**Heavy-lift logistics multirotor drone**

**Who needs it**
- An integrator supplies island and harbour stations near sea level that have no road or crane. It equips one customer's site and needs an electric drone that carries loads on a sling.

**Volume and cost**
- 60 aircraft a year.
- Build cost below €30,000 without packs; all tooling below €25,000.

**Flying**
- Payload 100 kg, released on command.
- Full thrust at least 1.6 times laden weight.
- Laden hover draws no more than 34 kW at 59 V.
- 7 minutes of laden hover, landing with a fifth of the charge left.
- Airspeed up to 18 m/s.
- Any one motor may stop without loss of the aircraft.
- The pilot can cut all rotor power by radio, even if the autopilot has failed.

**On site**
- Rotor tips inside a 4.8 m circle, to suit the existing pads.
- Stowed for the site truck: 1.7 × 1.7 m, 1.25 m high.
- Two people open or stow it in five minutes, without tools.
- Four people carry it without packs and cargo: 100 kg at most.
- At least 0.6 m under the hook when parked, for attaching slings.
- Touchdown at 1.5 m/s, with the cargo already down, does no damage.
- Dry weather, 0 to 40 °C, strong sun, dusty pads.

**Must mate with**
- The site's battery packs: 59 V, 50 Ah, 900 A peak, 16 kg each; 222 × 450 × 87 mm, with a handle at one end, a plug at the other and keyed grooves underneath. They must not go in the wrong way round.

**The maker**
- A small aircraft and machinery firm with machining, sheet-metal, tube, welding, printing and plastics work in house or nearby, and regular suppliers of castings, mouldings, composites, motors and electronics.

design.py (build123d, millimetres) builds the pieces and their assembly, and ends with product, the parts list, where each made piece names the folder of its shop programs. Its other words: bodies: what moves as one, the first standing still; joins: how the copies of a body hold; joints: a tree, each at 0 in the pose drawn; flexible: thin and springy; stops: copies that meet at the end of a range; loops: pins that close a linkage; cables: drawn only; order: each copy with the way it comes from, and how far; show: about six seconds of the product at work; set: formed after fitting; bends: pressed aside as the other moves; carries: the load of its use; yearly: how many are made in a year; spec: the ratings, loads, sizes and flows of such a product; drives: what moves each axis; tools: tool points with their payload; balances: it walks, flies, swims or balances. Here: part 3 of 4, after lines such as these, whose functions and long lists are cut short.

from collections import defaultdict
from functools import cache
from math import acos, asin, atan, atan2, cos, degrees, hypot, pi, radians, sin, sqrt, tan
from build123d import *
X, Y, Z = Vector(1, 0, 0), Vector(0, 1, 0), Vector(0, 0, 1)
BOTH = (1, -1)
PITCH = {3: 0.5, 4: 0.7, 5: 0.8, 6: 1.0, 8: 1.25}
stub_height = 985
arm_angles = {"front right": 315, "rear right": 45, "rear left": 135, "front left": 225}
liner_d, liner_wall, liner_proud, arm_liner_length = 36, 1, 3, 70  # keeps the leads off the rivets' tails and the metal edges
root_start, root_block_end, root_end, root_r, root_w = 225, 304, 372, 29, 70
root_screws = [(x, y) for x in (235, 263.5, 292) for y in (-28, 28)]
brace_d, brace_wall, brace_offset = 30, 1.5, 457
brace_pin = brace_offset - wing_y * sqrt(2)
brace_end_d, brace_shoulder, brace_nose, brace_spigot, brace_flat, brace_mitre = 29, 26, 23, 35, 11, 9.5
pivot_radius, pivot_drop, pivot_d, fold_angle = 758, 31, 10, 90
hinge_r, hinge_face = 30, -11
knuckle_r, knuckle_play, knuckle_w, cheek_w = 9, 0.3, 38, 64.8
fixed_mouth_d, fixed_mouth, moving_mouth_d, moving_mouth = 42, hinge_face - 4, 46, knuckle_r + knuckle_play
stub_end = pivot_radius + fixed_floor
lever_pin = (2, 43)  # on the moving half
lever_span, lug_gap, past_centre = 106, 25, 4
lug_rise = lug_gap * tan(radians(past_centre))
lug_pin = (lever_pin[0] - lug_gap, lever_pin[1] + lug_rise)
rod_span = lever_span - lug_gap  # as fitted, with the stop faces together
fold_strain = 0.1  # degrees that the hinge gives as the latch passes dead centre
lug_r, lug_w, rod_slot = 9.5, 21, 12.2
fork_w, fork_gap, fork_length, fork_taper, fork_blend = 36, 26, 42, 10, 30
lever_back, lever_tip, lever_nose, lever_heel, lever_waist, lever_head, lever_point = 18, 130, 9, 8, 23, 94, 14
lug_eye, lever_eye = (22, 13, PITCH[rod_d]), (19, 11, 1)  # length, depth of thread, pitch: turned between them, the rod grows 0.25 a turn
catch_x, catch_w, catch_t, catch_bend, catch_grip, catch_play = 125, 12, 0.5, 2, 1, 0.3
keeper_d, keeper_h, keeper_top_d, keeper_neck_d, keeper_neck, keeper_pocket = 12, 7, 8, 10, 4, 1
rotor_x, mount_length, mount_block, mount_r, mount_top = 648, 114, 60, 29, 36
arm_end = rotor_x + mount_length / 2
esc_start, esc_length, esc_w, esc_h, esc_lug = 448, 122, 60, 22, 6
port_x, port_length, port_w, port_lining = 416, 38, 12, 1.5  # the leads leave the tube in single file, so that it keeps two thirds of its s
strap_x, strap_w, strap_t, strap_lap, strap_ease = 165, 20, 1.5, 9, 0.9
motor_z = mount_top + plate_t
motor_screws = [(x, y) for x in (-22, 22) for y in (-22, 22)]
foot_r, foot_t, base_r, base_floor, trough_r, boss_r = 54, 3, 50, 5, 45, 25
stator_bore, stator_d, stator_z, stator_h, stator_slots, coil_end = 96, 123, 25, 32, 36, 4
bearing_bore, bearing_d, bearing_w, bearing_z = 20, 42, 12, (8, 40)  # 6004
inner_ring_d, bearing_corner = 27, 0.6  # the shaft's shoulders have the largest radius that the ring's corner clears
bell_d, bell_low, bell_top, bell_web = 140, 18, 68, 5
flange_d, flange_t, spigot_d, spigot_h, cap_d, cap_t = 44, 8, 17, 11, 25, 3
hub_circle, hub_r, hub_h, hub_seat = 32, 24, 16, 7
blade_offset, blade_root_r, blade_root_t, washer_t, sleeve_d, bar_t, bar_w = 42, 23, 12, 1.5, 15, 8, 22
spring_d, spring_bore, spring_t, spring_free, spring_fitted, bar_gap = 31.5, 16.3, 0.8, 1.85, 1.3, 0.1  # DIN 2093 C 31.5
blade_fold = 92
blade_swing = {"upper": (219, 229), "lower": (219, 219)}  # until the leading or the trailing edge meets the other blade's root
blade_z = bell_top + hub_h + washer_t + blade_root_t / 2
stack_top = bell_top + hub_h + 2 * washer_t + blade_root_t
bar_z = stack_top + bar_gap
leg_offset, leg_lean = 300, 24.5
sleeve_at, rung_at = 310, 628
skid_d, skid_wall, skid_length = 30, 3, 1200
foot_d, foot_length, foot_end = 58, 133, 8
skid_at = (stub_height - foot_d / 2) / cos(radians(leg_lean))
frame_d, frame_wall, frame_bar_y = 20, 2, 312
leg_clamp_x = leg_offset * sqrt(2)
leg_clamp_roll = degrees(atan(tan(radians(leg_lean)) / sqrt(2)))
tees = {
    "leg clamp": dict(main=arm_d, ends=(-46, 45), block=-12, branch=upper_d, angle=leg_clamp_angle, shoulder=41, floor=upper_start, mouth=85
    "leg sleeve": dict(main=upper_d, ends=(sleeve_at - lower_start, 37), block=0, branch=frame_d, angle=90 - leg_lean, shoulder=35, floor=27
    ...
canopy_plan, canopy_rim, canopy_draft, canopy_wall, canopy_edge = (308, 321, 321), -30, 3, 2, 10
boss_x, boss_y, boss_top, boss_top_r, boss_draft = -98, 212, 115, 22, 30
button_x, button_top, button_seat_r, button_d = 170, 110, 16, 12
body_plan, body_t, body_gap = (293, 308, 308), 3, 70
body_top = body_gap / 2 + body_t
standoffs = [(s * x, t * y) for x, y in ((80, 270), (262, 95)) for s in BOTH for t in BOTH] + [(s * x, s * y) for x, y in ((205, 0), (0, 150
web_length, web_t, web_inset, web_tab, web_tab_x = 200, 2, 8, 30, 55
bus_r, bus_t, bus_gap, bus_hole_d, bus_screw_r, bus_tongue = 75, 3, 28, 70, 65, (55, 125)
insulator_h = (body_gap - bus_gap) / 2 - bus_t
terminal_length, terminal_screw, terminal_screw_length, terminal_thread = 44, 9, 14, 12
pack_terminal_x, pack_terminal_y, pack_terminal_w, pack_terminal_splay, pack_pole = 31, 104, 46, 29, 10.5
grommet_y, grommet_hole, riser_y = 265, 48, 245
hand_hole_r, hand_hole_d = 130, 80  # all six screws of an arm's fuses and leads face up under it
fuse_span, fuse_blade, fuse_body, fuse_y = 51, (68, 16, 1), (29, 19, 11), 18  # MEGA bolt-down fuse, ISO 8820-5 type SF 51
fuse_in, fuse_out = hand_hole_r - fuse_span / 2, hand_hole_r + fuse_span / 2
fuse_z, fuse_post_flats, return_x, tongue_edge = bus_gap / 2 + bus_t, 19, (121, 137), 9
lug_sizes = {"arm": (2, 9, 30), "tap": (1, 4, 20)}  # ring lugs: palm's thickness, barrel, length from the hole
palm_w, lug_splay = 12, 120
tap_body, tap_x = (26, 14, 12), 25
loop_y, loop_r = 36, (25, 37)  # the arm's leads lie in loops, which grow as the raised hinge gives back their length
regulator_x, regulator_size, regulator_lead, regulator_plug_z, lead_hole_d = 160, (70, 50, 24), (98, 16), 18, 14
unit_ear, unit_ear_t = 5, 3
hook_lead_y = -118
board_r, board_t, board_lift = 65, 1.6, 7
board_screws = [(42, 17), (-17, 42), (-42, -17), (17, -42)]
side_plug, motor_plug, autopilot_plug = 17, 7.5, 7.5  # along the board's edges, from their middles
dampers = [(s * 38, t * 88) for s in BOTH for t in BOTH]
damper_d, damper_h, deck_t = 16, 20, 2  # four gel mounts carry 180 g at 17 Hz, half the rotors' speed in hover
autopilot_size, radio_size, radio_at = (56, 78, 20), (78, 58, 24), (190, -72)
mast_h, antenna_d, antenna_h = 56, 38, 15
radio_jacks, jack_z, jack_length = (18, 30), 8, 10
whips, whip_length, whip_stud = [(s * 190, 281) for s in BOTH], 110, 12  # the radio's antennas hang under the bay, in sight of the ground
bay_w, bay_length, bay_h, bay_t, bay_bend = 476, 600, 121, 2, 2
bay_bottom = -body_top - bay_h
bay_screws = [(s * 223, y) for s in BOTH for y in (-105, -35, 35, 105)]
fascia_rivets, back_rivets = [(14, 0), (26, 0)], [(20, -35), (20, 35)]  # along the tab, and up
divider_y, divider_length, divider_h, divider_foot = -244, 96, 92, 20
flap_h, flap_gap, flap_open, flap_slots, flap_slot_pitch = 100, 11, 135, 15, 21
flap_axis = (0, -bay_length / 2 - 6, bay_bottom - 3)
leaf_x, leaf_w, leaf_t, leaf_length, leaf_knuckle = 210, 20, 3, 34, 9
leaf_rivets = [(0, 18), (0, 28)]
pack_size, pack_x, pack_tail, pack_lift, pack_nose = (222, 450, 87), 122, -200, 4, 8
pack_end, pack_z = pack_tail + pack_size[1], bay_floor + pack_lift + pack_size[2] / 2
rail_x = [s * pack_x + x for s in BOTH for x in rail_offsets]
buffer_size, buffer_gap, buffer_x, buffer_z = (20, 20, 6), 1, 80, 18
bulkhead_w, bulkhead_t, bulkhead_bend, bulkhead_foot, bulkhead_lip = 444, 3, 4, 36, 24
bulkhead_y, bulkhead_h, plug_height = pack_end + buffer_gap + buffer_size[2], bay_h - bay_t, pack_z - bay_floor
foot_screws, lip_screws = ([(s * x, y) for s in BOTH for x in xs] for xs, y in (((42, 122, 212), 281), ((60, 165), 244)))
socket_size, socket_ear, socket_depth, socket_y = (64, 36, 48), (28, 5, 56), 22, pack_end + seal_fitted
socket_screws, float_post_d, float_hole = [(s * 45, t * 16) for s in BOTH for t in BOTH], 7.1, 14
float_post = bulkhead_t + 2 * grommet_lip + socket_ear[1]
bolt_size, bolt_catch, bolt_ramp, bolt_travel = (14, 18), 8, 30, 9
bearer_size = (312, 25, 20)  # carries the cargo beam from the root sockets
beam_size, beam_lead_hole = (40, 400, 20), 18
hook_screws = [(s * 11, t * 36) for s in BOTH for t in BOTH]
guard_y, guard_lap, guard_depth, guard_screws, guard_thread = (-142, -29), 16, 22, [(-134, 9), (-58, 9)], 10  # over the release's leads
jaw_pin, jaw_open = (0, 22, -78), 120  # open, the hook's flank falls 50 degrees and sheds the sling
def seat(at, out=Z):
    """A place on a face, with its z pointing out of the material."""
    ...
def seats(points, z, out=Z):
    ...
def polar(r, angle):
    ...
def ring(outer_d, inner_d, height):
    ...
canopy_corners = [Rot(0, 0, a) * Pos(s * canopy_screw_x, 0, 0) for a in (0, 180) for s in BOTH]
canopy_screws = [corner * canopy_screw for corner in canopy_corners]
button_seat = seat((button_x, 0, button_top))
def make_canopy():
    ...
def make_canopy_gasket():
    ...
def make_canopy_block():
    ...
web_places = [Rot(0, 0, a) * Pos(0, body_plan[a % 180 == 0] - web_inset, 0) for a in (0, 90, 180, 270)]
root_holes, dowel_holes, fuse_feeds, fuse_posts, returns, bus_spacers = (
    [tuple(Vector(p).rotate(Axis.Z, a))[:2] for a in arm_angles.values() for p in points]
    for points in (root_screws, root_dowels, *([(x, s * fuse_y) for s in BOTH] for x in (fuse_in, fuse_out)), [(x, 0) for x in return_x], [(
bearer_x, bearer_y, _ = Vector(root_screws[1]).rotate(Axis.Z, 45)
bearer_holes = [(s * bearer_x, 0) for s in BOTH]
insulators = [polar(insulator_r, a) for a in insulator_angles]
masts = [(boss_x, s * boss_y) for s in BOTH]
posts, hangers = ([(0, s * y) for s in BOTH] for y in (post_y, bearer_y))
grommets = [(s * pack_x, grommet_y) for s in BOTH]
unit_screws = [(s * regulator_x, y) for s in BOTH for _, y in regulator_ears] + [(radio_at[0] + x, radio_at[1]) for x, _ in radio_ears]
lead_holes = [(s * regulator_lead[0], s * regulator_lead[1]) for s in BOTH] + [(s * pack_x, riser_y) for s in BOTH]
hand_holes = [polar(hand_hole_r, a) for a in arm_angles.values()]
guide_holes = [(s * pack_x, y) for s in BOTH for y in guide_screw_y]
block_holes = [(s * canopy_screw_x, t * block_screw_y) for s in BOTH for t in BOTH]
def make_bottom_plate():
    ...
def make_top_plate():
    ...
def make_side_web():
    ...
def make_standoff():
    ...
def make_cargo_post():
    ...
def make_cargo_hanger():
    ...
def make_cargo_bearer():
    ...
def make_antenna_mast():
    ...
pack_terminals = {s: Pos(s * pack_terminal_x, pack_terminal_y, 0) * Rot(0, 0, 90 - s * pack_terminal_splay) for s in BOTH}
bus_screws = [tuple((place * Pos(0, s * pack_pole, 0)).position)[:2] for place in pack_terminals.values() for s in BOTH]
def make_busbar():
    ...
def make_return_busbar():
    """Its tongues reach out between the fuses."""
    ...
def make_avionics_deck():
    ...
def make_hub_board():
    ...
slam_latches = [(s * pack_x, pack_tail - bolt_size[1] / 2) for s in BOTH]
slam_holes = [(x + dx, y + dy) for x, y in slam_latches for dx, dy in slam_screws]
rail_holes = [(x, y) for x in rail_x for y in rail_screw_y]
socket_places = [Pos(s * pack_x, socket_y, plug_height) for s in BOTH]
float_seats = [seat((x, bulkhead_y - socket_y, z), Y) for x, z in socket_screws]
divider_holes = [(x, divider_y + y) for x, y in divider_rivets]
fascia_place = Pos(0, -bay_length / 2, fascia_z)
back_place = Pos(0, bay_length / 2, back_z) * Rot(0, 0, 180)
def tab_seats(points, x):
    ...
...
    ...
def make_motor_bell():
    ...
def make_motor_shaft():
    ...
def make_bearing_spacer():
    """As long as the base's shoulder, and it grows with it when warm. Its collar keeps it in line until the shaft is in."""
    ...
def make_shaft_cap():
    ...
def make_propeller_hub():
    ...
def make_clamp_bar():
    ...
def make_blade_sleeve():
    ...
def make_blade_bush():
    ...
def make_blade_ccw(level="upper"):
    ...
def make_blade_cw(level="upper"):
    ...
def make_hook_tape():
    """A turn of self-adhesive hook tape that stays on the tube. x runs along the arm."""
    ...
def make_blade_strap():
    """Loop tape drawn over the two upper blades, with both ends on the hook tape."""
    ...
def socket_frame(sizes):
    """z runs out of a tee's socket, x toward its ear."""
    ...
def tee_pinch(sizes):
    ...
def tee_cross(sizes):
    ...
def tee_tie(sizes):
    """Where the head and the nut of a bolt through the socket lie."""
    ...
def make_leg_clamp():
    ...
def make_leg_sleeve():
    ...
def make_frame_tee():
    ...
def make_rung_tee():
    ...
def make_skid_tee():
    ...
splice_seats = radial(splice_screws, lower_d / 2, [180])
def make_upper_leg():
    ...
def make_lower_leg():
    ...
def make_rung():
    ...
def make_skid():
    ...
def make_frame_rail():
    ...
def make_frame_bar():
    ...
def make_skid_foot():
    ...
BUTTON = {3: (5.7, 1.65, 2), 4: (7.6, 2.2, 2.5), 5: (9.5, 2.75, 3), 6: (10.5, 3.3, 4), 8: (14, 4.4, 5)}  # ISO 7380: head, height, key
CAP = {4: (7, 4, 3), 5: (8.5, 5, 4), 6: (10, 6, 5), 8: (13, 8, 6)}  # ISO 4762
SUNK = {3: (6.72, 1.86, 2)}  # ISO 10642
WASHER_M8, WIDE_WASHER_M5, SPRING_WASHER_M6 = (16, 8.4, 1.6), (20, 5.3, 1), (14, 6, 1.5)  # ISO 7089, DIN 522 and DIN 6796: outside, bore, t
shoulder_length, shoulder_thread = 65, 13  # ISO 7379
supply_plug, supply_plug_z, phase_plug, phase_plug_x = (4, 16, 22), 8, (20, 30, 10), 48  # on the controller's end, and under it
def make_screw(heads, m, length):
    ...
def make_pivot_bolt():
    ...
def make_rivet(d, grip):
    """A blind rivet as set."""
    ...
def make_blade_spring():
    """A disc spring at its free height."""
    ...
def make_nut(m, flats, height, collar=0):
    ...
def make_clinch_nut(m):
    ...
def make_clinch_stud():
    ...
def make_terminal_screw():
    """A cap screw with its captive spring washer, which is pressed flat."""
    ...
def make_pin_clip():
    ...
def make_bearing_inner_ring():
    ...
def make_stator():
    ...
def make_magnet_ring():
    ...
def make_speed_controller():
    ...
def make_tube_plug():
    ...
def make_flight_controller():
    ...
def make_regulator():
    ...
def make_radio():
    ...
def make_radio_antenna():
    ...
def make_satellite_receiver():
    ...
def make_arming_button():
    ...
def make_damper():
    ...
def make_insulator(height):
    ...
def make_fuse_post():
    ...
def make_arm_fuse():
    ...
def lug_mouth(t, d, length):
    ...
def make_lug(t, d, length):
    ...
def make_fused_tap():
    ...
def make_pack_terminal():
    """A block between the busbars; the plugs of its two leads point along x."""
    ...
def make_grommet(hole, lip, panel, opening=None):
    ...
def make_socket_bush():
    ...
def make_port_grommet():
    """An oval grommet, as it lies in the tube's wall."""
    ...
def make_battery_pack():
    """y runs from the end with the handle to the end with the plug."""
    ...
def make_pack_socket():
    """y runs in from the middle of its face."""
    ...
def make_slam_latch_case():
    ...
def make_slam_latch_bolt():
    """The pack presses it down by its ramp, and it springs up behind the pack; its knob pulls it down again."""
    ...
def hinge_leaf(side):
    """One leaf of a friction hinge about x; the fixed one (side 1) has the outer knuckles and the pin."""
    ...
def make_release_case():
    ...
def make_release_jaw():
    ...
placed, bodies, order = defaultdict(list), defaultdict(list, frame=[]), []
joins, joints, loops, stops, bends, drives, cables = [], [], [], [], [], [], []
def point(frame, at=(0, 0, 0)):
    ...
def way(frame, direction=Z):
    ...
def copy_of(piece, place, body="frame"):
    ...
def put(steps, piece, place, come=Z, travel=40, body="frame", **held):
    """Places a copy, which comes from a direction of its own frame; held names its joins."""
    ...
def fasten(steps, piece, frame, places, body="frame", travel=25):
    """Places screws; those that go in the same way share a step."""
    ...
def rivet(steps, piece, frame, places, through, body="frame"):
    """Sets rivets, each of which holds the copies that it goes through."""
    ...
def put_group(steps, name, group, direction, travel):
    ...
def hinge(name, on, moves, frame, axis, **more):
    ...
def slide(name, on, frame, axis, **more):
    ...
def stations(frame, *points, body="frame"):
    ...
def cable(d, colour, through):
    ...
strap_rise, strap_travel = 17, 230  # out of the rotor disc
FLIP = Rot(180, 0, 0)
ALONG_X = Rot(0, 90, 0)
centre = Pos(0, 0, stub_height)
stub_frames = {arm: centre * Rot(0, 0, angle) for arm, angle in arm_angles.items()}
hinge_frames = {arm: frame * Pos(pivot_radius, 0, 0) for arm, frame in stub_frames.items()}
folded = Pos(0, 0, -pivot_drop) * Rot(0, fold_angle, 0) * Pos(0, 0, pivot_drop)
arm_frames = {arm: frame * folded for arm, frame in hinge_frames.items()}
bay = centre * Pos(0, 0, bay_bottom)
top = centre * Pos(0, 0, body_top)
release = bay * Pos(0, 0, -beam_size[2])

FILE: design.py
def build_bulkhead():
    steps, floor = [], bay * Pos(0, 0, bay_t)
    bulkhead = put(steps, "Pack bulkhead", floor)
    for place in seats(foot_screws, bulkhead_t) + seats(lip_screws, bulkhead_h - bulkhead_t, -Z):
        put(steps, "Clinch nut", floor * place, travel=10, press=bulkhead)
    for x in [s * pack_x + t * buffer_x for s in BOTH for t in BOTH]:
        put(steps, "Pack buffer", floor * Pos(x, bulkhead_y, buffer_z) * Rot(90, 0, 0), glue=bulkhead)
    for face in [floor * at for at in socket_places]:
        for place in float_seats:
            put(steps, "Socket standoff", face * place, -Z, 20, press=bulkhead)
        fasten(steps, "Socket bush", face, [place * Pos(0, 0, bulkhead_t) for place in float_seats])
        socket = put(steps, "Pack socket", face, Y, 60)
        for place in float_seats:
            put(steps, "Socket bush", face * place * Pos(0, 0, float_post) * FLIP, -Z, 20)
        fasten(steps, "Wide washer M5", face, [place * Pos(0, 0, float_post) for place in float_seats])
        fasten(steps, "Button screw M5x8", face, [place * Pos(0, 0, float_post + WIDE_WASHER_M5[2]) for place in float_seats])
        put(steps, "Pack seal", face * Rot(90, 0, 0), glue=socket)
    put_group(order, "bulkhead", steps, Z, 130)
    fasten(order, "Button screw M5x8", bay, seats(foot_screws, 0, -Z))


def build_bay():
    tray = put(order, "Bay tray", bay)
    for place in seats(bay_screws, bay_h - bay_t, -Z):
        put(order, "Clinch nut", bay * place, travel=10, press=tray)
    put(order, "Tray grommet", bay * Pos(0, hook_lead_y, 0), travel=15, snap=tray)
    build_flap(tray)
    for x in rail_x:
        put(order, "Pack rail", bay * Pos(x, 0, bay_t))
    build_bulkhead()
    for side, place in zip(("right", "left"), seats(slam_latches, 0)):
        pair = [copy_of("Slam latch case", bay * place), copy_of("Slam latch bolt", bay * place, f"{side} pack latch")]
        order.append({"put": pair, "from": list(-Z), "travel": 30})
        slide(f"{side} pack latch", "frame", bay * place, -Z, range=[0, bolt_travel], holds_by=pair)
    fasten(order, "Button screw M4x10", bay, seats(rail_holes, 0, -Z) + seats(slam_holes, bay_t))
    for place in seats(whips, 0):
        put(order, "Radio antenna", bay * place, -Z)
        put(order, "Thin nut M8", bay * place * Pos(0, 0, bay_t + bulkhead_t), travel=20)
    divider = put(order, "Bay divider", bay * Pos(0, divider_y, bay_t))
    rivet(order, "Sheet rivet", bay, seats(divider_holes, 2 * bay_t), [divider, tray])
    for piece, points in (("Cargo post", posts), ("Cargo hanger", hangers)):
        for place in seats(points, bay_t):
            put(order, piece, bay * place)
    put(order, "Cargo beam", bay, -Z)
    fasten(order, "Cap screw M8x40", release, seats(posts + hangers, 0, -Z), travel=45)
    for piece, place, points in (("Bay fascia", fascia_place, fascia_rivets), ("Bay back", back_place, back_rivets)):
        panel = put(order, piece, centre * place, -Y)
        rivet(order, "Sheet rivet", centre * place, tab_seats(points, bay_w / 2), [panel, tray])


def build_body():
    """The bottom plate with all that stands on it."""
    steps, bus, feed, roots = [], [], [], {}
    under, inside = centre * Pos(0, 0, -body_top), centre * Pos(0, 0, -body_gap / 2)
    plate = put(steps, "Bottom plate", under)
    for place in seats(fuse_posts, 0):
        put(steps, "Clinch stud", under * place, -Z, 20, press=plate)
    for arm, frame in stub_frames.items():
        # One jig reams both plates, so the sockets that the lower dowels place meet the upper holes.
        pinned = []
        roots[arm] = put(pinned, "Root socket", frame)
        joins.extend([pin, roots[arm], "press"] for pin in fasten(pinned, "Dowel", frame, dowel_seats))
        put_group(steps, f"{arm} root", pinned, Z, 40)
    fasten(steps, "Button screw M6x12", under, seats([p for p in root_holes if abs(p[0]) > bearer_x + 1], 0, -Z))
    for place in seats(hangers, 0):
        put(steps, "Cargo bearer", under * place, -Z)
        fasten(steps, "Button screw M6x35", under * place, seats(bearer_holes, -bearer_size[2], -Z), travel=40)
    for piece, points, screw in (("Standoff", standoffs, "Button screw M5x12"), ("Insulator", insulators, "Button screw M5x8")):
        for place in seats(points, 0):
            put(steps, piece, inside * place)
        fasten(steps, screw, under, seats(points, 0, -Z))
    for corner in canopy_corners:
        put(steps, "Canopy block", centre * corner)
    fasten(steps, "Button screw M4x10", under, seats(block_holes, 0, -Z))
    for place in seats(grommets, 0):
        put(steps, "Grommet", under * place, snap=plate)
    put(steps, "Small grommet", under * Pos(0, hook_lead_y, 0), snap=plate)
    lower_bar = centre * Pos(0, 0, -bus_gap / 2 - bus_t)
    for group, piece, place, nuts in ((bus, "Return busbar", lower_bar, returns), (feed, "Busbar", centre * Pos(0, 0, bus_gap / 2), fuse_feeds)):
        bar = put(group, piece, place)
        joins.extend([nut, bar, "press"] for nut in fasten(group, "Clinch nut M6", place, seats(nuts, 0, -Z)))
    fasten(bus, "Bus spacer", lower_bar, seats(bus_spacers, bus_t))
    fasten(bus, "Button screw M5x8", lower_bar, seats(bus_spacers, 0, -Z))
    for place in pack_terminals.values():
        put(bus, "Pack terminal", centre * place)
    fasten(bus, "Terminal screw", lower_bar, seats(bus_screws, 0, -Z))
    for s in BOTH:
        put(steps, "Pack guide", under * Pos(s * pack_x, 0, 0), -Z)
    fasten(steps, "Button screw M5x16", inside, seats(guide_holes, 0))
    put_group(order, "centre body", steps, Z, 60)
    fasten(order, "Button screw M5x8", inside, seats(bay_screws, 0))
    fasten(order, "Button screw M5x12", inside, seats(lip_screws, 0))
    fasten(order, "Button screw M8x16", inside, seats(posts, 0))
    fasten(order, "Cap screw M8x40", inside, seats(hangers, 0), travel=45)
    put_group(order, "power bus", bus, Z, 80)
    fasten(order, "Button screw M5x8", lower_bar, seats(insulators, bus_t))
    put_group(order, "plus bar", feed, Z, 80)
    fasten(order, "Button screw M5x8", centre, seats(bus_spacers, fuse_z))
    fasten(order, "Terminal screw", centre, seats(bus_screws, fuse_z))
    return roots


def quadrant(arm):
    return [1 if v > 0 else -1 for v in polar(1, arm_angles[arm])]


def leg_frame(sx, sy):
    """x runs down a leg from the stub's axis, z out of the ladder's face."""
    c, s = polar(1, leg_lean)
    return Location(Plane((sx * leg_offset, sy * leg_offset, stub_height), x_dir=(0, sy * s, -c), z_dir=(0, sy * c, s)))


def build_stub(arm, root):
    frame, at_hinge, (sx, sy) = stub_frames[arm], hinge_frames[arm], quadrant(arm)
    stub = put(order, "Arm stub", frame, X, 120, glue=root)
    rivet(order, "Socket rivet", frame, root_cross, [root, stub])
    put(order, "Root ring", frame * Pos(root_end, 0, 0) * ALONG_X, travel=400, press=stub)
    rolled = frame * Pos(leg_clamp_x, 0, 0) * Rot(180 + sx * sy * leg_clamp_roll, 0, 0)
    clamp = put(order, "Leg clamp", rolled, X, 400, glue=stub)
    rivet(order, "Clamp rivet", rolled, tee_cross(tees["leg clamp"]), [clamp, stub])
    put(order, "Brace collar", frame, X, 200, glue=stub)
    put(order, "Latch keeper", frame * keeper_seat)
    fasten(order, "Sunk screw M3x12", frame * keeper_seat, [Pos(0, 0, keeper_h - (keeper_sink - SUNK[3][0]) / 2)])
    steps = []
    half = put(steps, "Fixed hinge half", at_hinge, clamp=stub)
    for s in BOTH:
        put(steps, "Pivot bush", at_hinge * seat((0, s * knuckle_w / 2, -pivot_drop), Y * s), press=half)
    put_group(order, f"{arm} fixed half", steps, way(frame, X), 100)
    rivet(order, "Hinge rivet", at_hinge, fixed_cross, [half, stub])
    fasten(order, "Cap screw M5x16", at_hinge, fixed_pinch_seats)
    put(order, "Stub liner", frame * Pos(root_start - liner_proud, 0, 0) * ALONG_X, travel=560, glue=[root, half])
    return clamp


def build_braces():
    for angle in (0, 90, 180, 270):
        frame, steps = centre * Rot(0, 0, angle) * Pos(0, brace_offset, 0), []
        brace = put(steps, "Brace tube", frame)
        for s in BOTH:
            put(steps, "Brace end", frame * Location(Plane((s * brace_pin, 0, 0), x_dir=Z * s, z_dir=X * -s)), -Z, glue=brace)
        put_group(order, f"brace {angle}", steps, way(frame, Y), 80)
        pins = [(s * brace_pin, 0) for s in BOTH]
        fasten(order, "Button screw M5x30", frame, seats(pins, brace_flat), travel=35)
        fasten(order, "Locknut M5", frame, seats(pins, -brace_flat, -Z))


def build_gear(clamps):
    def pinch(steps, kind, place):
        fasten(steps, "Cap screw M4x16", place, tee_pinch(tees[kind]))

    def upper_legs(side):
        for arm, clamp in clamps.items():
            if quadrant(arm)[1] == side:
                put(order, "Upper leg", leg_frame(*quadrant(arm)), X, 450, clamp=clamp)

    steps = []
    level = point(leg_frame(1, 1), (sleeve_at, 0, 0))[2]
    upper_legs(-1)
    bars = {sy: put(steps, "Frame bar", Pos(0, sy * frame_bar_y, level)) for sy in BOTH}
    for sx in BOTH:
        corners = []
        for sy in BOTH:
            place = Location(Plane((sx * leg_offset, sy * frame_bar_y, level), x_dir=Y * sx, z_dir=X * -sx))
            corners.append(put(steps, "Frame tee", place, -Z, clamp=bars[sy]))
            pinch(steps, "frame tee", place)
        rail = put(steps, "Frame rail", Pos(sx * leg_offset, 0, level) * Rot(0, 0, 90), X, 800, glue=corners)
        for sy in BOTH:
            place = leg_frame(sx, sy) * Pos(sleeve_at, 0, 0) * Rot(0, 180, 0)
            put(steps, "Leg sleeve", place, -Vector(way(socket_frame(tees["leg sleeve"]))), 60, clamp=rail)
            for piece, end in zip(("Button screw M5x35", "Locknut M5"), tee_tie(tees["leg sleeve"])):
                fasten(steps, piece, place, [end], travel=40)
            pinch(steps, "leg sleeve", place)
    put_group(order, "cargo frame", steps, way(leg_frame(1, -1), X), 200)
    upper_legs(1)
    for place in placed["Leg sleeve"]:
        fasten(order, "Button screw M5x8", place, tee_cross(tees["leg sleeve"]))
    for place in placed["Leg clamp"]:
        pinch(order, "leg clamp", place)
    for sy in BOTH:
        steps, middle, lowers, skid_tees = [], leg_frame(0, sy), {}, {}
        rung = put(steps, "Rung", middle * Pos(rung_at, 0, 0) * Rot(0, 0, 90))
        for sx in BOTH:
            leg = leg_frame(sx, sy)
            place = leg * Pos(rung_at, 0, 0) * Rot(0, 0, 0 if sx == sy else 180) * Rot(-90, 0, 0)
            fitting = put(steps, "Rung tee", place, -Z, 50, clamp=rung)
            lowers[sx] = put(steps, "Lower leg", leg, X, 350, clamp=fitting)
            rivet(steps, "Tee rivet", place, tee_cross(tees["rung tee"]), [fitting, lowers[sx]])
            pinch(steps, "rung tee", place)
        for sx in BOTH:
            place = leg_frame(sx, sy) * Location(Plane((skid_at, 0, 0), x_dir=Y, z_dir=-X))
            skid_tees[put(steps, "Skid tee", place, -Z, 60, clamp=lowers[sx])] = place
        axis = middle * Location(Plane((skid_at, 0, 0), x_dir=Y, z_dir=-X))
        skid = put(steps, "Skid", axis, X, 950, glue=list(skid_tees))
        for fitting, place in skid_tees.items():
            rivet(steps, "Clamp rivet", place, tee_cross(tees["skid tee"]), [fitting, skid])
            pinch(steps, "skid tee", place)
        for s in BOTH:
            put(steps, "Skid foot", Pos(axis.position) * seat((s * (skid_length / 2 + foot_end), 0, 0), X * -s), -Z, 140, press=skid)
        put_group(order, "near ladder" if sy < 0 else "far ladder", steps, way(middle, X), 140)
        for sx in BOTH:
            fasten(order, "Button screw M5x8", leg_frame(sx, sy), splice_seats)

def build_drive(steps, arm, level, frame, hand):
    """One motor with its controller and propeller; frame lies on the arm's axis, z toward the propeller."""
    body, rotor, motor = f"{arm} arm", f"{arm} {level} rotor", []
    foot, esc = frame * Pos(rotor_x, 0, motor_z), frame * Pos(esc_start, 0, motor_z)
    put(steps, "Motor plate", frame * Pos(rotor_x, 0, mount_top), body=body)
    base = put(motor, "Motor base", foot, body=body)
    inner_rings = []
    for z, come in zip(bearing_z, (-Z, Z)):
        if inner_rings:
            put(motor, "Bearing spacer", foot * Pos(0, 0, z - spacer_h), body=rotor)
        rings = [copy_of("Bearing outer ring", foot * Pos(0, 0, z), body), copy_of("Bearing inner ring", foot * Pos(0, 0, z), rotor)]
        motor.append({"put": rings, "from": way(foot, come), "travel": 30})
        joins.append([rings[0], base, "glue"])
        inner_rings.append(rings[1])
    stator = put(motor, "Stator", foot, body=body, glue=base)
    # The rotor is pressed in whole, with the lower inner ring backed up; its shaft guides it before the magnets reach the stator.
    cup = []
    bell = put(cup, "Motor bell", foot, body=rotor)
    magnet_ring = put(cup, "Magnet ring", foot, -Z, 50, rotor, glue=bell)
    put(cup, "Motor shaft", foot, -Z, 70, rotor, press=inner_rings)
    hub = put(cup, "Propeller hub", foot * Pos(0, 0, bell_top), body=rotor)
    fasten(cup, "Cap screw M5x20", foot, seats(hub_screws, bell_top + hub_seat), rotor, 40)
    put_group(motor, f"{arm} {level} bell", cup, way(foot), 70)
    cap = foot * Pos(0, 0, bearing_z[0]) * FLIP
    put(motor, "Shaft cap", cap, body=rotor)
    fasten(motor, "Button screw M8x16", cap, [Pos(0, 0, cap_t)], rotor)
    put_group(steps, f"{arm} {level} motor", motor, way(foot), 40)
    fasten(steps, "Cap screw M6x20", foot, seats(motor_screws, base_floor), body, 110)
    # The motor's leads are plugged into the controller before it is laid on the plate.
    put(steps, "Speed controller", esc, body=body)
    fasten(steps, "Cap screw M4x20", esc, seats(esc_holes[:2], esc_lug), body)
    fasten(steps, "Cap screw M4x12", esc, seats(esc_holes[2:], esc_lug), body)
    put(steps, "Lead cover", frame * Pos(esc_start, 0, 0), travel=60, body=body)
    fasten(steps, "Button screw M3x6", frame * Pos(esc_start, 0, 0), [cover_seat], body)
    unfolded = {f"{arm} fold": fold_angle}
    spread = {}
    for side, letter in [(1, "A"), (-1, "B")][::-hand]:
        bolt, name, bushed = foot * Pos(0, side * blade_offset, 0), f"{arm} {level} blade {letter}", []
        put(steps, "Blade sleeve", bolt * Pos(0, 0, bell_top + hub_h - sleeve_seat), body=rotor, press=hub)
        upright = Rot(0, 0, 180) if level == "upper" else Rot(0, 180, 0)
        piece = ("Blade " if level == "upper" else "Lower blade ") + ("CCW" if hand > 0 else "CW")
        blade = put(bushed, piece, bolt * Pos(0, 0, blade_z) * Rot(0, 0, side * (blade_fold - 90)) * upright, body=name)
        for place in (Pos(0, 0, bell_top + hub_h), Pos(0, 0, stack_top) * FLIP):
            bush = put(bushed, "Blade bush", bolt * place, -Z, body=name, glue=blade)
        put_group(steps, name, bushed, way(foot), 40)
        spring = put(steps, "Blade spring", bolt * Pos(0, 0, stack_top - (spring_free - spring_fitted) / 2), travel=20, body=rotor)
        spread[name] = [spring, bush], dict(frame=bolt * Pos(0, 0, blade_z), axis=Z * -side, range=[0, blade_swing[level][side * hand < 0]])
    put(steps, "Clamp bar", foot * Pos(0, 0, bar_z), body=rotor)
    fasten(steps, "Washer M8", foot, seats(blade_screws, bar_z + bar_t), rotor)
    fasten(steps, "Cap screw M8x40", foot, seats(blade_screws, bar_z + bar_t + WASHER_M8[2]), rotor, 50)
    hinge(rotor, body, rotor, foot * Pos(0, 0, bearing_z[1]), Z * (hand if level == "upper" else -hand), after={**unfolded, **dict.fromkeys(spread, blade_fold)})
    for name, (pair, pivot_of_blade) in spread.items():
        hinge(name, rotor, name, **pivot_of_blade, holds_by=pair, after=unfolded)
    drives.append({"joint": rotor, "by": [stator, magnet_ring], "rated": 22, "peak": 35, "speed": 2800 * 6, "brake": False})


def latch_pose():
    """The lever's and the rod's angles above the stub, with the arm folded."""
    b, a = (folded * Pos(lever_pin[0], 0, lever_pin[1])).position, Vector(lug_pin[0], 0, lug_pin[1])
    gap = (a - b).length
    lever = atan2(a.Z - b.Z, a.X - b.X) - acos((lever_span ** 2 + gap ** 2 - rod_span ** 2) / (2 * lever_span * gap))
    c = b + Vector(cos(lever), 0, sin(lever)) * lever_span
    return a, b, degrees(lever), degrees(atan2(c.Z - a.Z, c.X - a.X))


def shut_rod_angle():
    """The rod's angle above the stub, with the lever lying level."""
    return 180 + degrees(asin(lug_rise / rod_span))


rod_swing = round(shut_rod_angle() - latch_pose()[3], 2)


def build_arm(arm, number):
    frame, at_hinge, body, steps = arm_frames[arm], hinge_frames[arm], f"{arm} arm", []
    a, b, lever_angle, rod_angle = latch_pose()
    lever = at_hinge * Pos(b) * Rot(0, 180 - lever_angle, 0) * Rot(0, 0, 180)
    rod = at_hinge * Pos(a) * Rot(0, 90 - rod_angle, 0)
    axle = at_hinge * Pos(0, 0, -pivot_drop)
    catch, keeper = f"Lever catch-{number}", f"Latch keeper-{number}"
    # A hand lifts the arm; raised, it is held by the rod and lever lying past dead centre
    hinge(f"{arm} fold", "frame", body, axle, -Y, range=[0, fold_angle + fold_strain], holds_by="hand")
    hinge(f"{arm} lever", body, f"{arm} lever", lever, Y)
    hinge(f"{arm} rod", "frame", f"{arm} rod", rod, -Y, range=[0, rod_swing], holds_by=[catch, keeper])
    loops.append({"between": [f"{arm} rod", f"{arm} lever"], "at": point(lever, (lever_span, 0, 0)), "axis": way(lever, Y)})
    for joint, at, piece in (("fold", fold_angle, "Moving hinge half"), ("rod", rod_swing, "Latch lever"), ("rod", 0, "Moving hinge half")):
        stops.append({"joint": f"{arm} {joint}", "at": at, "between": [f"{piece}-{number}", f"Fixed hinge half-{number}"]})
    bends.append([catch, keeper])

    outer = put(steps, "Outer arm", frame, body=body)
    half = put(steps, "Moving hinge half", frame, -X, 100, body, clamp=outer)
    rivet(steps, "Hinge rivet", frame, moving_cross, [half, outer], body)
    fasten(steps, "Cap screw M5x16", frame, moving_pinch_seats, body)
    put(steps, "Arm liner", frame * Pos(moving_mouth - liner_proud, 0, 0) * ALONG_X, -Z, 100, body, glue=half)
    for side in (frame, frame * FLIP):
        put(steps, "Port grommet", side, travel=15, body=body, snap=outer)
    put(steps, "Controller clamp", frame * Pos(esc_start, 0, 0), X, 280, body, glue=outer)
    mount = frame * Pos(rotor_x, 0, 0)
    saddle = put(steps, "Motor clamp", mount, X, 130, body, clamp=outer)
    rivet(steps, "Socket rivet", mount, mount_cross, [saddle, outer], body)
    fasten(steps, "Cap screw M5x16", mount, mount_pinch, body)
    put(steps, "Tube plug", frame * Pos(arm_end, 0, 0) * ALONG_X, body=body, press=outer)
    hand = 1 if number % 2 else -1
    build_drive(steps, arm, "upper", frame, hand)
    build_drive(steps, arm, "lower", frame * FLIP, -hand)
    order.extend([{"group": body, "steps": steps}, {"put": ["@" + body], "path": [[0, 0, -80], way(at_hinge, X * 400)]}])
    outward = Y * quadrant(arm)[0] * quadrant(arm)[1]
    put(order, "Pivot bolt", axle * seat(outward * cheek_w / 2, outward), travel=90, body=body)
    nut = axle * seat(outward * (cheek_w / 2 - shoulder_length), -outward)
    put(order, "Washer M8", nut, travel=20, body=body)
    put(order, "Locknut M8", nut * Pos(0, 0, WASHER_M8[2]), travel=20, body=body)

    steps, link = [], f"{arm} rod"
    put(steps, "Latch rod", rod * Pos(0, 0, rod_start), body=link)
    put(steps, "Thin nut M8", rod * Pos(0, 0, lug_eye[0]) * Rot(0, 0, 30), -Z, 20, link)
    put(steps, "Rod eye", rod, -Z, 20, link)
    put(steps, "Lever eye", rod * Pos(0, 0, rod_span) * FLIP, -Z, 20, link)
    put_group(order, link, steps, Z, 40)

    def pin(piece, place, grip, carrier):
        head = place * seat((0, -grip / 2, 0), Y)
        put(order, piece, head, -Z, 45, carrier)
        up = Vector(way(head.inverse(), Z))
        put(order, "Pin clip", head * Pos(0, 0, grip + clip_play) * Rot(0, 0, degrees(atan2(-up.Y, -up.X))), -X, 15, carrier, snap=f"{piece}-{len(placed[piece])}")

    pin("Rod pin", rod, lug_w, "frame")
    steps, link = [], f"{arm} lever"
    put(steps, "Latch lever", lever, body=link)
    put(steps, "Lever catch", lever * Pos(catch_x, 0, lever_nose), -Z, body=link)
    fasten(steps, "Button screw M3x6", lever, [catch_seat * Pos(0, 0, catch_t)], link)
    put_group(order, link, steps, way(lever), 60)
    pin("Lever pin", lever, fork_w, link)
    pin("Lever pin", lever * Pos(lever_span, 0, 0), fork_w, link)

    strap = frame * Pos(strap_x, 0, 0) * Rot(0, 0, 0 if hand > 0 else 180)
    band, name, off = copy_of("Hook tape", strap, body), f"{arm} strap", (-X).rotate(Axis.Y, strap_rise)
    order.append({"put": [band], "in_place": "wound"})
    joins.append([band, outer, "glue"])
    order.append({"put": [copy_of("Blade strap", strap, name)], "from": way(frame, off), "travel": strap_travel})
    slide(name, body, frame * Pos(strap_x, 0, 0), off, range=[0, strap_travel], loose=True)


def free_side(arm):
    """The side of an arm that lies away from the packs' leads."""
    return -quadrant(arm)[0] * quadrant(arm)[1]


def arm_lugs(arm):
    """Where the two plus leads' lugs lie on their fuses, and the two minus leads' on the return bar."""
    return ([Pos(fuse_out, s * fuse_y, fuse_z + fuse_blade[2]) * Rot(0, 0, s * lug_splay) for s in BOTH],
            [Pos(x, 0, -bus_gap / 2) * Rot(0, 0, free_side(arm) * 90) for x in return_x])


# Fused taps for the two regulators and the cargo release: the holder lies on a fuse's inner end, and the lug of its return on a minus lead's.
tapped_arms = ("rear right", "front left", "front right")
tap_place = Pos(fuse_in, -fuse_y, fuse_z + fuse_blade[2]) * Rot(0, 0, -90)
tap_lug_place = Pos(return_x[0], 0, lug_sizes["arm"][0] - bus_gap / 2) * Rot(0, 0, -150)


def build_fuses(arm):
    """The minus leads on the return bar, then two fuses, each from the plus bar to a post, with the plus leads on them."""
    stub, (plus, minus), tapped = stub_frames[arm], arm_lugs(arm), arm in tapped_arms
    on_lug, on_tap = Pos(0, 0, lug_sizes["arm"][0]), Pos(0, 0, lug_sizes["tap"][0] * tapped)
    fasten(order, "Fuse post", stub, [Pos(fuse_out, s * fuse_y, -body_gap / 2) for s in BOTH], travel=60)
    fasten(order, "Arm terminal", stub, minus, travel=50)
    if tapped:
        order.append({"put": [copy_of("Tap lug", stub * tap_lug_place)], "path": [way(stub, X * 15), [0, 0, 60]]})
    fasten(order, "Terminal screw", stub, [minus[0] * on_lug * on_tap, minus[1] * on_lug], travel=50)
    fasten(order, "Arm fuse", stub, [Pos(hand_hole_r, s * fuse_y, fuse_z) for s in BOTH])
    fasten(order, "Arm terminal", stub, plus)
    if tapped:
        put(order, "Fused tap", stub * tap_place)
    fasten(order, "Terminal screw", stub, [tap_place * on_tap, Pos(0, 2 * fuse_y, 0) * tap_place, *[lug * on_lug for lug in plus]])


def build_avionics():
    for place in web_places:
        put(order, "Side web", centre * place * Rot(90, 0, 0) * Pos(0, 0, -web_t / 2), Y)
    steps = []
    plate = put(steps, "Top plate", top * Pos(0, 0, -body_t))
    for piece, points in (("Hand hole plug", hand_holes), ("Small grommet", lead_holes + [(0, hook_lead_y)])):
        for place in seats(points, -body_t):
            put(steps, piece, top * place, snap=plate)
    for place in seats(board_screws, -body_t):
        put(steps, "Board standoff", top * place, -Z, press=plate)
    for place in seats(masts, 0):
        put(steps, "Antenna mast", top * place)
        put(steps, "Satellite receiver", top * place * Pos(0, 0, mast_h))
    fasten(steps, "Button screw M5x12", top, seats(masts, -body_t, -Z))
    put_group(order, "top plate", steps, Z, 60)
    for frame in stub_frames.values():
        fasten(order, "Button screw M6x12", frame * Pos(0, 0, body_t), root_seats[:len(root_screws)])
    fasten(order, "Button screw M5x12", top, seats(standoffs, 0))
    put(order, "Hub board", top * Pos(0, 0, board_lift))
    fasten(order, "Button screw M3x6", top, seats(board_screws, board_lift + board_t))
    for place in seats(dampers, 0):
        put(order, "Damper", top * place)
    deck = put(order, "Avionics deck", top * Pos(0, 0, damper_h))
    fasten(order, "Button screw M3x6", top, seats(dampers, damper_h + deck_t))
    put(order, "Flight controller", top * Pos(0, 0, damper_h + deck_t), glue=deck)  # on adhesive foam pads
    put(order, "Radio", top * Pos(*radio_at, 0))
    for angle in (0, 180):
        put(order, "Regulator", top * Rot(0, 0, angle) * Pos(regulator_x, 0, 0))
    fasten(order, "Button screw M3x6", top, seats(unit_screws, unit_ear_t))
    put(order, "Canopy gasket", top, travel=100, glue=plate)
    steps = []
    put(steps, "Canopy", centre)
    put(steps, "Arming button", centre * button_seat)
    put(steps, "Button nut", centre * button_seat * Pos(0, 0, -canopy_wall) * FLIP, travel=25)
    put_group(order, "canopy", steps, Z, 200)
    fasten(order, "Button screw M4x10", centre, canopy_screws)


def build_load():
    """The cargo release and the packs."""
    case, jaw = copy_of("Release case", release), copy_of("Release jaw", release * Pos(*jaw_pin), "cargo jaw")
    order.append({"put": [case, jaw], "from": list(-Z), "travel": 40})
    fasten(order, "Cap screw M6x16", release, seats(hook_screws, -6, -Z))
    put(order, "Lead guard", release, -Z)
    fasten(order, "Button screw M4x10", release, tab_seats(guard_screws, beam_size[0] / 2 + bay_t))
    hinge("cargo jaw", "frame", "cargo jaw", release * Pos(*jaw_pin), X, range=[0, jaw_open])
    drives.append({"joint": "cargo jaw", "by": [case, jaw], "rated": 70, "peak": 140, "speed": 45, "brake": True})  # its worm locks itself, in place of a brake
    for number, s in enumerate(BOTH, 1):
        put(order, "Battery pack", centre * Pos(s * pack_x, pack_tail, pack_z), -Y, bay_length)
        order[-1]["aside"] = {f"Slam latch bolt-{number}": [0, 0, -bolt_travel]}


def build_flap(tray):
    axis, steps = centre * Pos(*flap_axis), []
    swung = axis * Rot(90 + flap_open, 0, 0)
    flap = put(steps, "Bay flap", swung * Pos(0, 0, -leaf_t - bay_t), body="flap")
    for s in BOTH:
        pair = [copy_of("Fixed leaf", axis * Pos(s * leaf_x, 0, 0)), copy_of("Moving leaf", swung * Pos(s * leaf_x, 0, 0), "flap")]
        steps.append({"put": pair, "from": way(swung), "travel": 40})
        rivet(steps, "Leaf rivet", swung * Pos(s * leaf_x, 0, 0), seats(leaf_rivets, 0), [pair[1], flap], "flap")
    put_group(order, "flap", steps, -Z, 20)
    for number, leaf in enumerate(placed["Fixed leaf"], 1):
        rivet(order, "Leaf rivet", leaf, seats(leaf_rivets, leaf_t + bay_t), [f"Fixed leaf-{number}", tray])
    hinge("flap", "frame", "flap", axis, -X, range=[0, flap_open], holds_by=pair)


build_bay()
root_sockets = build_body()
leg_clamps = {arm: build_stub(arm, root_sockets[arm]) for arm in arm_angles}
build_braces()
build_gear(leg_clamps)
for arm_number, arm_name in enumerate(arm_angles, 1):
    build_arm(arm_name, arm_number)
    build_fuses(arm_name)
build_avionics()
build_load()


# Wiring

def way_out(level, rank):
    """A supply lead's S-bend through the port to its controller; rank 0 lies nearest the tube's axis."""
    bend, pitch, end = 25, 8.2, esc_start - supply_plug[0]
    z, rise, first = (rank + 0.5) * pitch, motor_z + 1.5, bend + (1 - rank) * pitch
    c, s = polar(1, degrees(acos(1 - rise / (2 * bend + pitch))))
    x = end - (2 * bend + pitch) * s
    return [((x, 0, level * z), X), ((x + first * s, 0, level * (z + first * (1 - c))), (c, 0, level * s)), ((end, 0, level * (z + rise)), X)]


def way_in(lug, r, y, z):
    """A supply lead's loop from its lug to the root socket, which it enters at y, z."""
    start, out = Vector(point(lug, lug_mouth(*lug_sizes["arm"]))), Vector(way(lug, X))
    side, mouth = (1 if out.Y > 0 else -1), root_start - liner_proud
    turn = start + out * max(loop_y - abs(start.Y), 1)
    hub = turn + out.cross(Z) * side * r
    return [(start, out), (turn, out), (hub + Y * side * r, X), (hub + X * r, -Y * side), ((mouth, y, z), X)]


def wire_arm(arm):
    stub, frame, body, (plus, minus) = stub_frames[arm], arm_frames[arm], f"{arm} arm", arm_lugs(arm)
    inlet, twisted = esc_start - supply_plug[0], root_start + 200
    for level in BOTH:
        z = 6 * level
        for y, d, colour in ((6.5, 8, "black"), (-6.5, 8, "black"), (0, 4, "grey")):
            if y:
                # The plus leads enter above the minus leads; a quarter turn in the stub pairs them for the two motors.
                entry = -level * abs(y)
                outer = entry * free_side(arm) > 0
                loop = way_in(plus[entry < 0], loop_r[0], entry, abs(z)) if y > 0 else way_in(minus[not outer], loop_r[outer], entry, -abs(z))
                start, end = [*loop, ((twisted, y, z), X)], way_out(level, y < 0)
            else:
                start = [((board_r - 2, motor_plug * level, plug_z), X), ((hand_hole_r - 15, 2.2 * level, plug_z + 4), X), ((hand_hole_r, 2.2 * level, body_top), -Z),
                         ((hand_hole_r + 25, 2.2 * level, 13), X), ((twisted, 2.2 * level, 13), X)]
                end = [((port_x - 25, 9, z), X), ((inlet - 14, 0, 21 * level), Z * level), ((inlet - 14, 0, level * (motor_z - 14.5)), Z * level), ((inlet, 0, level * (motor_z - 0.5)), X)]
            inboard = stations(stub, *start, ((stub_end - 60, y, z), X), ((pivot_radius + hinge_face, y, z), X))
            cable(d, colour, inboard + stations(frame, ((moving_mouth, y, z), X), ((port_x - 130, y, z), X), *end, body=body))
        under, coil_x, coil_z = motor_z - phase_plug[2] / 2, rotor_x - stator_d / 2 + 7, motor_z + stator_z - coil_end
        for y in (-9, 0, 9):
            cable(8, "black", stations(frame, ((esc_start + phase_plug_x, y, level * under), X), ((coil_x + under - coil_z, y, level * under), X), ((coil_x, y, level * coil_z), Z * level), body=body))


def fused_tap(arm):
    """Lays a tap's return from its lug into the holder, and gives the start of its 2-way lead."""
    holder = stub_frames[arm] * tap_place
    cable(2.5, "black", stations(stub_frames[arm] * tap_lug_place, (lug_mouth(*lug_sizes["tap"]), X)) + stations(holder, ((tap_x + 5, 0, -12), Z), ((tap_x + 5, 0, 0), Z)))
    return stations(holder, ((tap_x + 7, -tap_body[1] / 2, tap_body[2] / 2), -Y))


def wire_pack(s):
    """A pack's two poles and its bus lead, and the antenna lead that rises beside them."""
    x, y, socket_top, bend = s * pack_x, grommet_y + 5, pack_z + socket_size[2] / 2, 56
    inward = Vector(way(pack_terminals[s], -X))
    for pole, colour in ((1, "red"), (-1, "black")):
        foot = Vector(x + 2 * s - pole * pack_pole, y, 0)
        cable(18, colour, stations(centre, (foot + Z * socket_top, Z), (foot - Z * bend, Z), (foot + inward * bend, inward))
              + stations(centre * pack_terminals[s], ((terminal_length - terminal_screw, pole * pack_pole, 0), -X)))

    def riser(at):
        return [((at, y + 13, -body_top + 8), Z), ((at, riser_y, body_gap / 2), Z)]

    cable(4, "grey", stations(centre, ((x - 2 * s, y + 13, socket_top), Z), *riser(x - 2 * s), ((x - 20 * s, riser_y, plug_z + 4), X * -s),
                              ((s * side_plug, 160, plug_z), -Y), ((s * side_plug, board_r - 2, plug_z), -Y)))
    (whip_x, whip_y), jack_x, low = whips[s < 0], radio_at[0] + radio_jacks[s < 0], body_top + jack_z
    over = [((x + 18, riser_y - 8, plug_z + 2), (1, -0.5, 0))] if s > 0 else [((x + 8, riser_y + 14, plug_z + 2), (1, 1, 0)), ((0, riser_y + 20, low), X), ((-x + 15, riser_y + 14, low), (1, -0.3, 0))]
    cable(3, "black", stations(centre, ((whip_x, whip_y, bay_bottom + whip_stud), Z), ((whip_x - 30 * s, whip_y, socket_top + 15), X * -s), ((x + 2 * s, y + 14, -body_top - 8), Z), *riser(x + 2 * s), *over,
                               ((jack_x, 120, low), -Y), ((jack_x, radio_at[1] + radio_size[1] / 2 + jack_length, low), -Y)))


def wire_body():
    edge, inlet = board_r - 2, body_top + damper_h + deck_t + 12
    for s in BOTH:
        wire_pack(s)
        x = autopilot_plug * (s < 0)
        cable(3, "white", stations(centre, ((x, s * edge, plug_z), Y * s), ((x, s * (edge + 12), (plug_z + inlet) / 2), Z), ((x, s * edge, inlet), Y * -s), ((x, s * (autopilot_size[1] / 2 + 4), inlet), Y * -s)))
        side = centre * Rot(0, 0, 90 - 90 * s)
        plugs, height = regulator_x - regulator_size[0] / 2 - 4, body_top + regulator_plug_z
        cable(4, "black", fused_tap("rear right" if s > 0 else "front left")
              + stations(side, ((*regulator_lead, body_top + 2), Z), ((plugs, regulator_lead[1], height), X)))
        cable(4, "red", stations(side, ((plugs, 0, height), -X), ((edge, 0, plug_z), -X)))
        down = (boss_x - 12, s * boss_y)
        cable(4, "grey", stations(centre, ((*down, body_top + mast_h), -Z), ((*down, plug_z + 20), -Z), ((down[0], s * (boss_y - 25), plug_z), Y * -s),
                                  ((-145, s * 90, plug_z), Y * -s), ((-100, s * 38, plug_z), (1, -0.7 * s, 0)), ((-edge, s * side_plug, plug_z), X)))
    cable(4, "grey", stations(centre, ((edge, -side_plug, plug_z), X), ((radio_at[0] - radio_size[0] / 2 - 4, radio_at[1] + 18, body_top + 13), X)))
    # The button's lead lies in a loop, long enough for the canopy to be lifted and the lead unplugged.
    loop = [((150, 45, plug_z + 4), X), ((235, 110, plug_z + 4), Y), ((185, 165, plug_z + 4), -X), ((140, 110, plug_z + 12), -Y), ((button_x - 5, 25, plug_z + 20), (0.2, -1, 0))]
    cable(3, "red", stations(centre, ((edge, side_plug, plug_z), X), *loop, ((button_x, 0, button_top - 22), Z)))
    under = bay_bottom - beam_size[2]
    data = stations(centre, ((-side_plug, -edge, plug_z), -Y), ((-7, hook_lead_y + 16, plug_z + 2), (0.3, -1, 0)), ((-2.3, hook_lead_y, body_gap / 2), -Z))
    power = fused_tap("front right") + stations(centre, ((2.3, hook_lead_y, 5 - body_gap / 2), -Z))
    for x, colour, start in ((-2.3, "grey", data), (2.3, "black", power)):
        cable(4, colour, start + stations(centre, ((x, hook_lead_y, under), -Z), ((x, hook_lead_y + 16, under - 16), Y), ((x, -28, under - 16), Y)))


plug_z = body_top + board_lift + board_t + 2.4
for arm_name in arm_angles:
    wire_arm(arm_name)
wire_body()


def copies(piece, shape):
    return [place * shape for place in placed[piece]]


if __name__ == "__main__":
    assembly = Compound(children=[
        *copies("Canopy", make_canopy()),  # Canopy
        *copies("Canopy gasket", make_canopy_gasket()),  # Canopy gasket
        *copies("Canopy block", make_canopy_block()),  # Canopy block
        *copies("Bottom plate", make_bottom_plate()),  # Bottom plate
        *copies("Top plate", make_top_plate()),  # Top plate
        *copies("Side web", make_side_web()),  # Side web
        *copies("Standoff", make_standoff()),  # Standoff
        *copies("Antenna mast", make_antenna_mast()),  # Antenna mast
        *copies("Busbar", make_busbar()),  # Busbar
        *copies("Return busbar", make_return_busbar()),  # Return busbar
        *copies("Avionics deck", make_avionics_deck()),  # Avionics deck
        *copies("Hub board", make_hub_board()),  # Hub board
        *copies("Bay tray", make_bay_tray()),  # Bay tray
        *copies("Bay fascia", make_bay_fascia()),  # Bay fascia
        *copies("Bay back", make_bay_back()),  # Bay back
        *copies("Bay divider", make_bay_divider()),  # Bay divider
        *copies("Bay flap", make_bay_flap()),  # Bay flap
        *copies("Pack rail", make_pack_rail()),  # Pack rail
        *copies("Pack guide", make_pack_guide()),  # Pack guide
        *copies("Pack seal", make_pack_seal()),  # Pack seal
        *copies("Pack bulkhead", make_pack_bulkhead()),  # Pack bulkhead
        *copies("Pack buffer", make_pack_buffer()),  # Pack buffer
        *copies("Lead guard", make_lead_guard()),  # Lead guard
        *copies("Cargo post", make_cargo_post()),  # Cargo post
        *copies("Cargo hanger", make_cargo_hanger()),  # Cargo hanger
        *copies("Cargo bearer", make_cargo_bearer()),  # Cargo bearer
        *copies("Cargo beam", make_cargo_beam()),  # Cargo beam
        *copies("Root socket", make_root_socket()),  # Root socket
        *copies("Arm stub", make_arm_stub()),  # Arm stub
        *copies("Stub liner", make_stub_liner()),  # Stub liner
        *copies("Arm liner", make_arm_liner()),  # Arm liner
        *copies("Root ring", make_root_ring()),  # Root ring
        *copies("Brace collar", make_brace_collar()),  # Brace collar
        *copies("Brace end", make_brace_end()),  # Brace end
        *copies("Brace tube", make_brace_tube()),  # Brace tube
        *copies("Fixed hinge half", make_fixed_hinge_half()),  # Fixed hinge half
        *copies("Moving hinge half", make_moving_hinge_half()),  # Moving hinge half
        *copies("Pivot bush", make_pivot_bush()),  # Pivot bush
        *copies("Latch lever", make_latch_lever()),  # Latch lever
        *copies("Latch rod", make_latch_rod()),  # Latch rod
        *copies("Rod eye", make_rod_eye()),  # Rod eye
        *copies("Lever eye", make_lever_eye()),  # Lever eye
        *copies("Rod pin", make_rod_pin()),  # Rod pin
        *copies("Lever pin", make_lever_pin()),  # Lever pin
        *copies("Latch keeper", make_latch_keeper()),  # Latch keeper
        *copies("Lever catch", make_lever_catch()),  # Lever catch
        *copies("Outer arm", make_outer_arm()),  # Outer arm
        *copies("Motor clamp", make_motor_clamp()),  # Motor clamp
        *copies("Controller clamp", make_controller_clamp()),  # Controller clamp
        *copies("Motor plate", make_motor_plate()),  # Motor plate
        *copies("Lead cover", make_lead_cover()),  # Lead cover
        *copies("Motor base", make_motor_base()),  # Motor base
        *copies("Motor bell", make_motor_bell()),  # Motor bell
        *copies("Motor shaft", make_motor_shaft()),  # Motor shaft
        *copies("Bearing spacer", make_bearing_spacer()),  # Bearing spacer
        *copies("Shaft cap", make_shaft_cap()),  # Shaft cap
        *copies("Propeller hub", make_propeller_hub()),  # Propeller hub
        *copies("Clamp bar", make_clamp_bar()),  # Clamp bar
        *copies("Blade sleeve", make_blade_sleeve()),  # Blade sleeve
        *copies("Blade bush", make_blade_bush()),  # Blade bush
        *copies("Leg clamp", make_leg_clamp()),  # Leg clamp
        *copies("Leg sleeve", make_leg_sleeve()),  # Leg sleeve
        *copies("Frame tee", make_frame_tee()),  # Frame tee
        *copies("Rung tee", make_rung_tee()),  # Rung tee
        *copies("Skid tee", make_skid_tee()),  # Skid tee
        *copies("Upper leg", make_upper_leg()),  # Upper leg
        *copies("Lower leg", make_lower_leg()),  # Lower leg
        *copies("Rung", make_rung()),  # Rung
        *copies("Skid", make_skid()),  # Skid
        *copies("Frame rail", make_frame_rail()),  # Frame rail
        *copies("Frame bar", make_frame_bar()),  # Frame bar
        *copies("Skid foot", make_skid_foot()),  # Skid foot
        *copies("Blade CCW", make_blade_ccw()),  # Blade CCW
        *copies("Blade CW", make_blade_cw()),  # Blade CW
        *copies("Lower blade CCW", make_blade_ccw("lower")),  # Lower blade CCW
        *copies("Lower blade CW", make_blade_cw("lower")),  # Lower blade CW
        *copies("Stator", make_stator()),  # Stator
        *copies("Magnet ring", make_magnet_ring()),  # Magnet ring
        *copies("Speed controller", make_speed_controller()),  # Speed controller
        *copies("Tube plug", make_tube_plug()),  # Tube plug
        *copies("Battery pack", make_battery_pack()),  # Battery pack
        *copies("Pack socket", make_pack_socket()),  # Pack socket
        *copies("Pack terminal", make_pack_terminal()),  # Pack terminal
        *copies("Arm terminal", make_lug(*lug_sizes["arm"])),  # Arm terminal
        *copies("Arm fuse", make_arm_fuse()),  # Arm fuse
        *copies("Fuse post", make_fuse_post()),  # Fuse post
        *copies("Fused tap", make_fused_tap()),  # Fused tap
        *copies("Tap lug", make_lug(*lug_sizes["tap"])),  # Tap lug
        *copies("Terminal screw", make_terminal_screw()),  # Terminal screw
        *copies("Bus spacer", make_insulator(bus_gap)),  # Bus spacer
        *copies("Insulator", make_insulator(insulator_h)),  # Insulator
        *copies("Regulator", make_regulator()),  # Regulator
        *copies("Flight controller", make_flight_controller()),  # Flight controller
        *copies("Radio", make_radio()),  # Radio
        *copies("Radio antenna", make_radio_antenna()),  # Radio antenna
        *copies("Satellite receiver", make_satellite_receiver()),  # Satellite receiver
        *copies("Arming button", make_arming_button()),  # Arming button
        *copies("Damper", make_damper()),  # Damper
        *copies("Release case", make_release_case()),  # Release case
        *copies("Release jaw", make_release_jaw()),  # Release jaw
        *copies("Pivot bolt", make_pivot_bolt()),  # Pivot bolt
        *copies("Slam latch case", make_slam_latch_case()),  # Slam latch case
        *copies("Slam latch bolt", make_slam_latch_bolt()),  # Slam latch bolt
        *copies("Blade spring", make_blade_spring()),  # Blade spring
        *copies("Dowel", make_dowel()),  # Dowel
        *copies("Clinch nut", make_clinch_nut(5)),  # Clinch nut
        *copies("Clinch nut M6", make_clinch_nut(6)),  # Clinch nut M6
        *copies("Clinch stud", make_clinch_stud()),  # Clinch stud

        *copies("Socket standoff", ring(float_post_d, 5, float_post)),  # Socket standoff
        *copies("Socket bush", make_socket_bush()),  # Socket bush
        *copies("Wide washer M5", ring(*WIDE_WASHER_M5)),  # Wide washer M5
        *copies("Pin clip", make_pin_clip()),  # Pin clip
        *copies("Tray grommet", make_grommet(lead_hole_d, 1, bay_t)),  # Tray grommet
        *copies("Hinge rivet", make_rivet(4.8, 7.75)),  # Hinge rivet
        *copies("Socket rivet", make_rivet(4.8, 6.75)),  # Socket rivet
        *copies("Clamp rivet", make_rivet(4.8, 5.95)),  # Clamp rivet
        *copies("Tee rivet", make_rivet(4.8, 5.1)),  # Tee rivet
        *copies("Sheet rivet", make_rivet(4, 2 * bay_t)),  # Sheet rivet
        *copies("Leaf rivet", make_rivet(3.2, leaf_t + bay_t)),  # Leaf rivet
        *copies("Grommet", make_grommet(grommet_hole, 2, body_t)),  # Grommet
        *copies("Hand hole plug", make_grommet(hand_hole_d, 3, body_t, 10)),  # Hand hole plug
        *copies("Port grommet", make_port_grommet()),  # Port grommet
        *copies("Small grommet", make_grommet(lead_hole_d, 1.2, body_t)),  # Small grommet
        *copies("Hook tape", make_hook_tape()),  # Hook tape
        *copies("Blade strap", make_blade_strap()),  # Blade strap
        *copies("Fixed leaf", hinge_leaf(1)),  # Fixed leaf
        *copies("Moving leaf", hinge_leaf(-1)),  # Moving leaf
        *copies("Bearing outer ring", ring(bearing_d, inner_ring_d + 0.1, bearing_w)),  # Bearing outer ring
        *copies("Bearing inner ring", make_bearing_inner_ring()),  # Bearing inner ring
        *copies("Button nut", make_nut(button_d, 18, 6)),  # Button nut
        *copies("Thin nut M8", make_nut(8, 13, 4)),  # Thin nut M8
        *copies("Locknut M5", make_nut(5, 8, 4.7, 1.5)),  # Locknut M5
        *copies("Locknut M8", make_nut(8, 13, 6.8, 2.4)),  # Locknut M8
        *copies("Washer M8", ring(*WASHER_M8)),  # Washer M8
        *copies("Board standoff", ring(4.2, 3, board_lift + body_t)),  # Board standoff
        *copies("Button screw M3x6", make_screw(BUTTON, 3, 6)),  # Button screw M3x6
        *copies("Button screw M4x10", make_screw(BUTTON, 4, 10)),  # Button screw M4x10
        *copies("Button screw M5x12", make_screw(BUTTON, 5, 12)),  # Button screw M5x12
        *copies("Button screw M5x16", make_screw(BUTTON, 5, 16)),  # Button screw M5x16
        *copies("Button screw M5x30", make_screw(BUTTON, 5, 30)),  # Button screw M5x30
        *copies("Button screw M5x35", make_screw(BUTTON, 5, 35)),  # Button screw M5x35
        *copies("Button screw M5x8", make_screw(BUTTON, 5, 8)),  # Button screw M5x8
        *copies("Button screw M6x12", make_screw(BUTTON, 6, 12)),  # Button screw M6x12
        *copies("Button screw M6x35", make_screw(BUTTON, 6, 35)),  # Button screw M6x35
        *copies("Button screw M8x16", make_screw(BUTTON, 8, 16)),  # Button screw M8x16
        *copies("Cap screw M4x12", make_screw(CAP, 4, 12)),  # Cap screw M4x12
        *copies("Cap screw M4x16", make_screw(CAP, 4, 16)),  # Cap screw M4x16
        *copies("Cap screw M4x20", make_screw(CAP, 4, 20)),  # Cap screw M4x20
        *copies("Cap screw M5x16", make_screw(CAP, 5, 16)),  # Cap screw M5x16
        *copies("Cap screw M5x20", make_screw(CAP, 5, 20)),  # Cap screw M5x20
        *copies("Cap screw M6x16", make_screw(CAP, 6, 16)),  # Cap screw M6x16
        *copies("Cap screw M6x20", make_screw(CAP, 6, 20)),  # Cap screw M6x20
        *copies("Cap screw M8x40", make_screw(CAP, 8, 40)),  # Cap screw M8x40
        *copies("Sunk screw M3x12", make_screw(SUNK, 3, 12)),  # Sunk screw M3x12
    ])


def made(name, material, finish, **more):
    return {name: {"folder": name.lower().replace(" ", "_"), "material": material, "finish": finish, **more}}


def thread(m, start, end, male=False, pitch=None):
    return {"male": male, "d": m, "pitch": pitch or PITCH[m], "from": list(start), "to": list(end)}


def end_threads(m, depth, low, high, y=0):
    return [thread(m, (0, y, low), (0, y, low + depth)), thread(m, (0, y, high), (0, y, high - depth))]
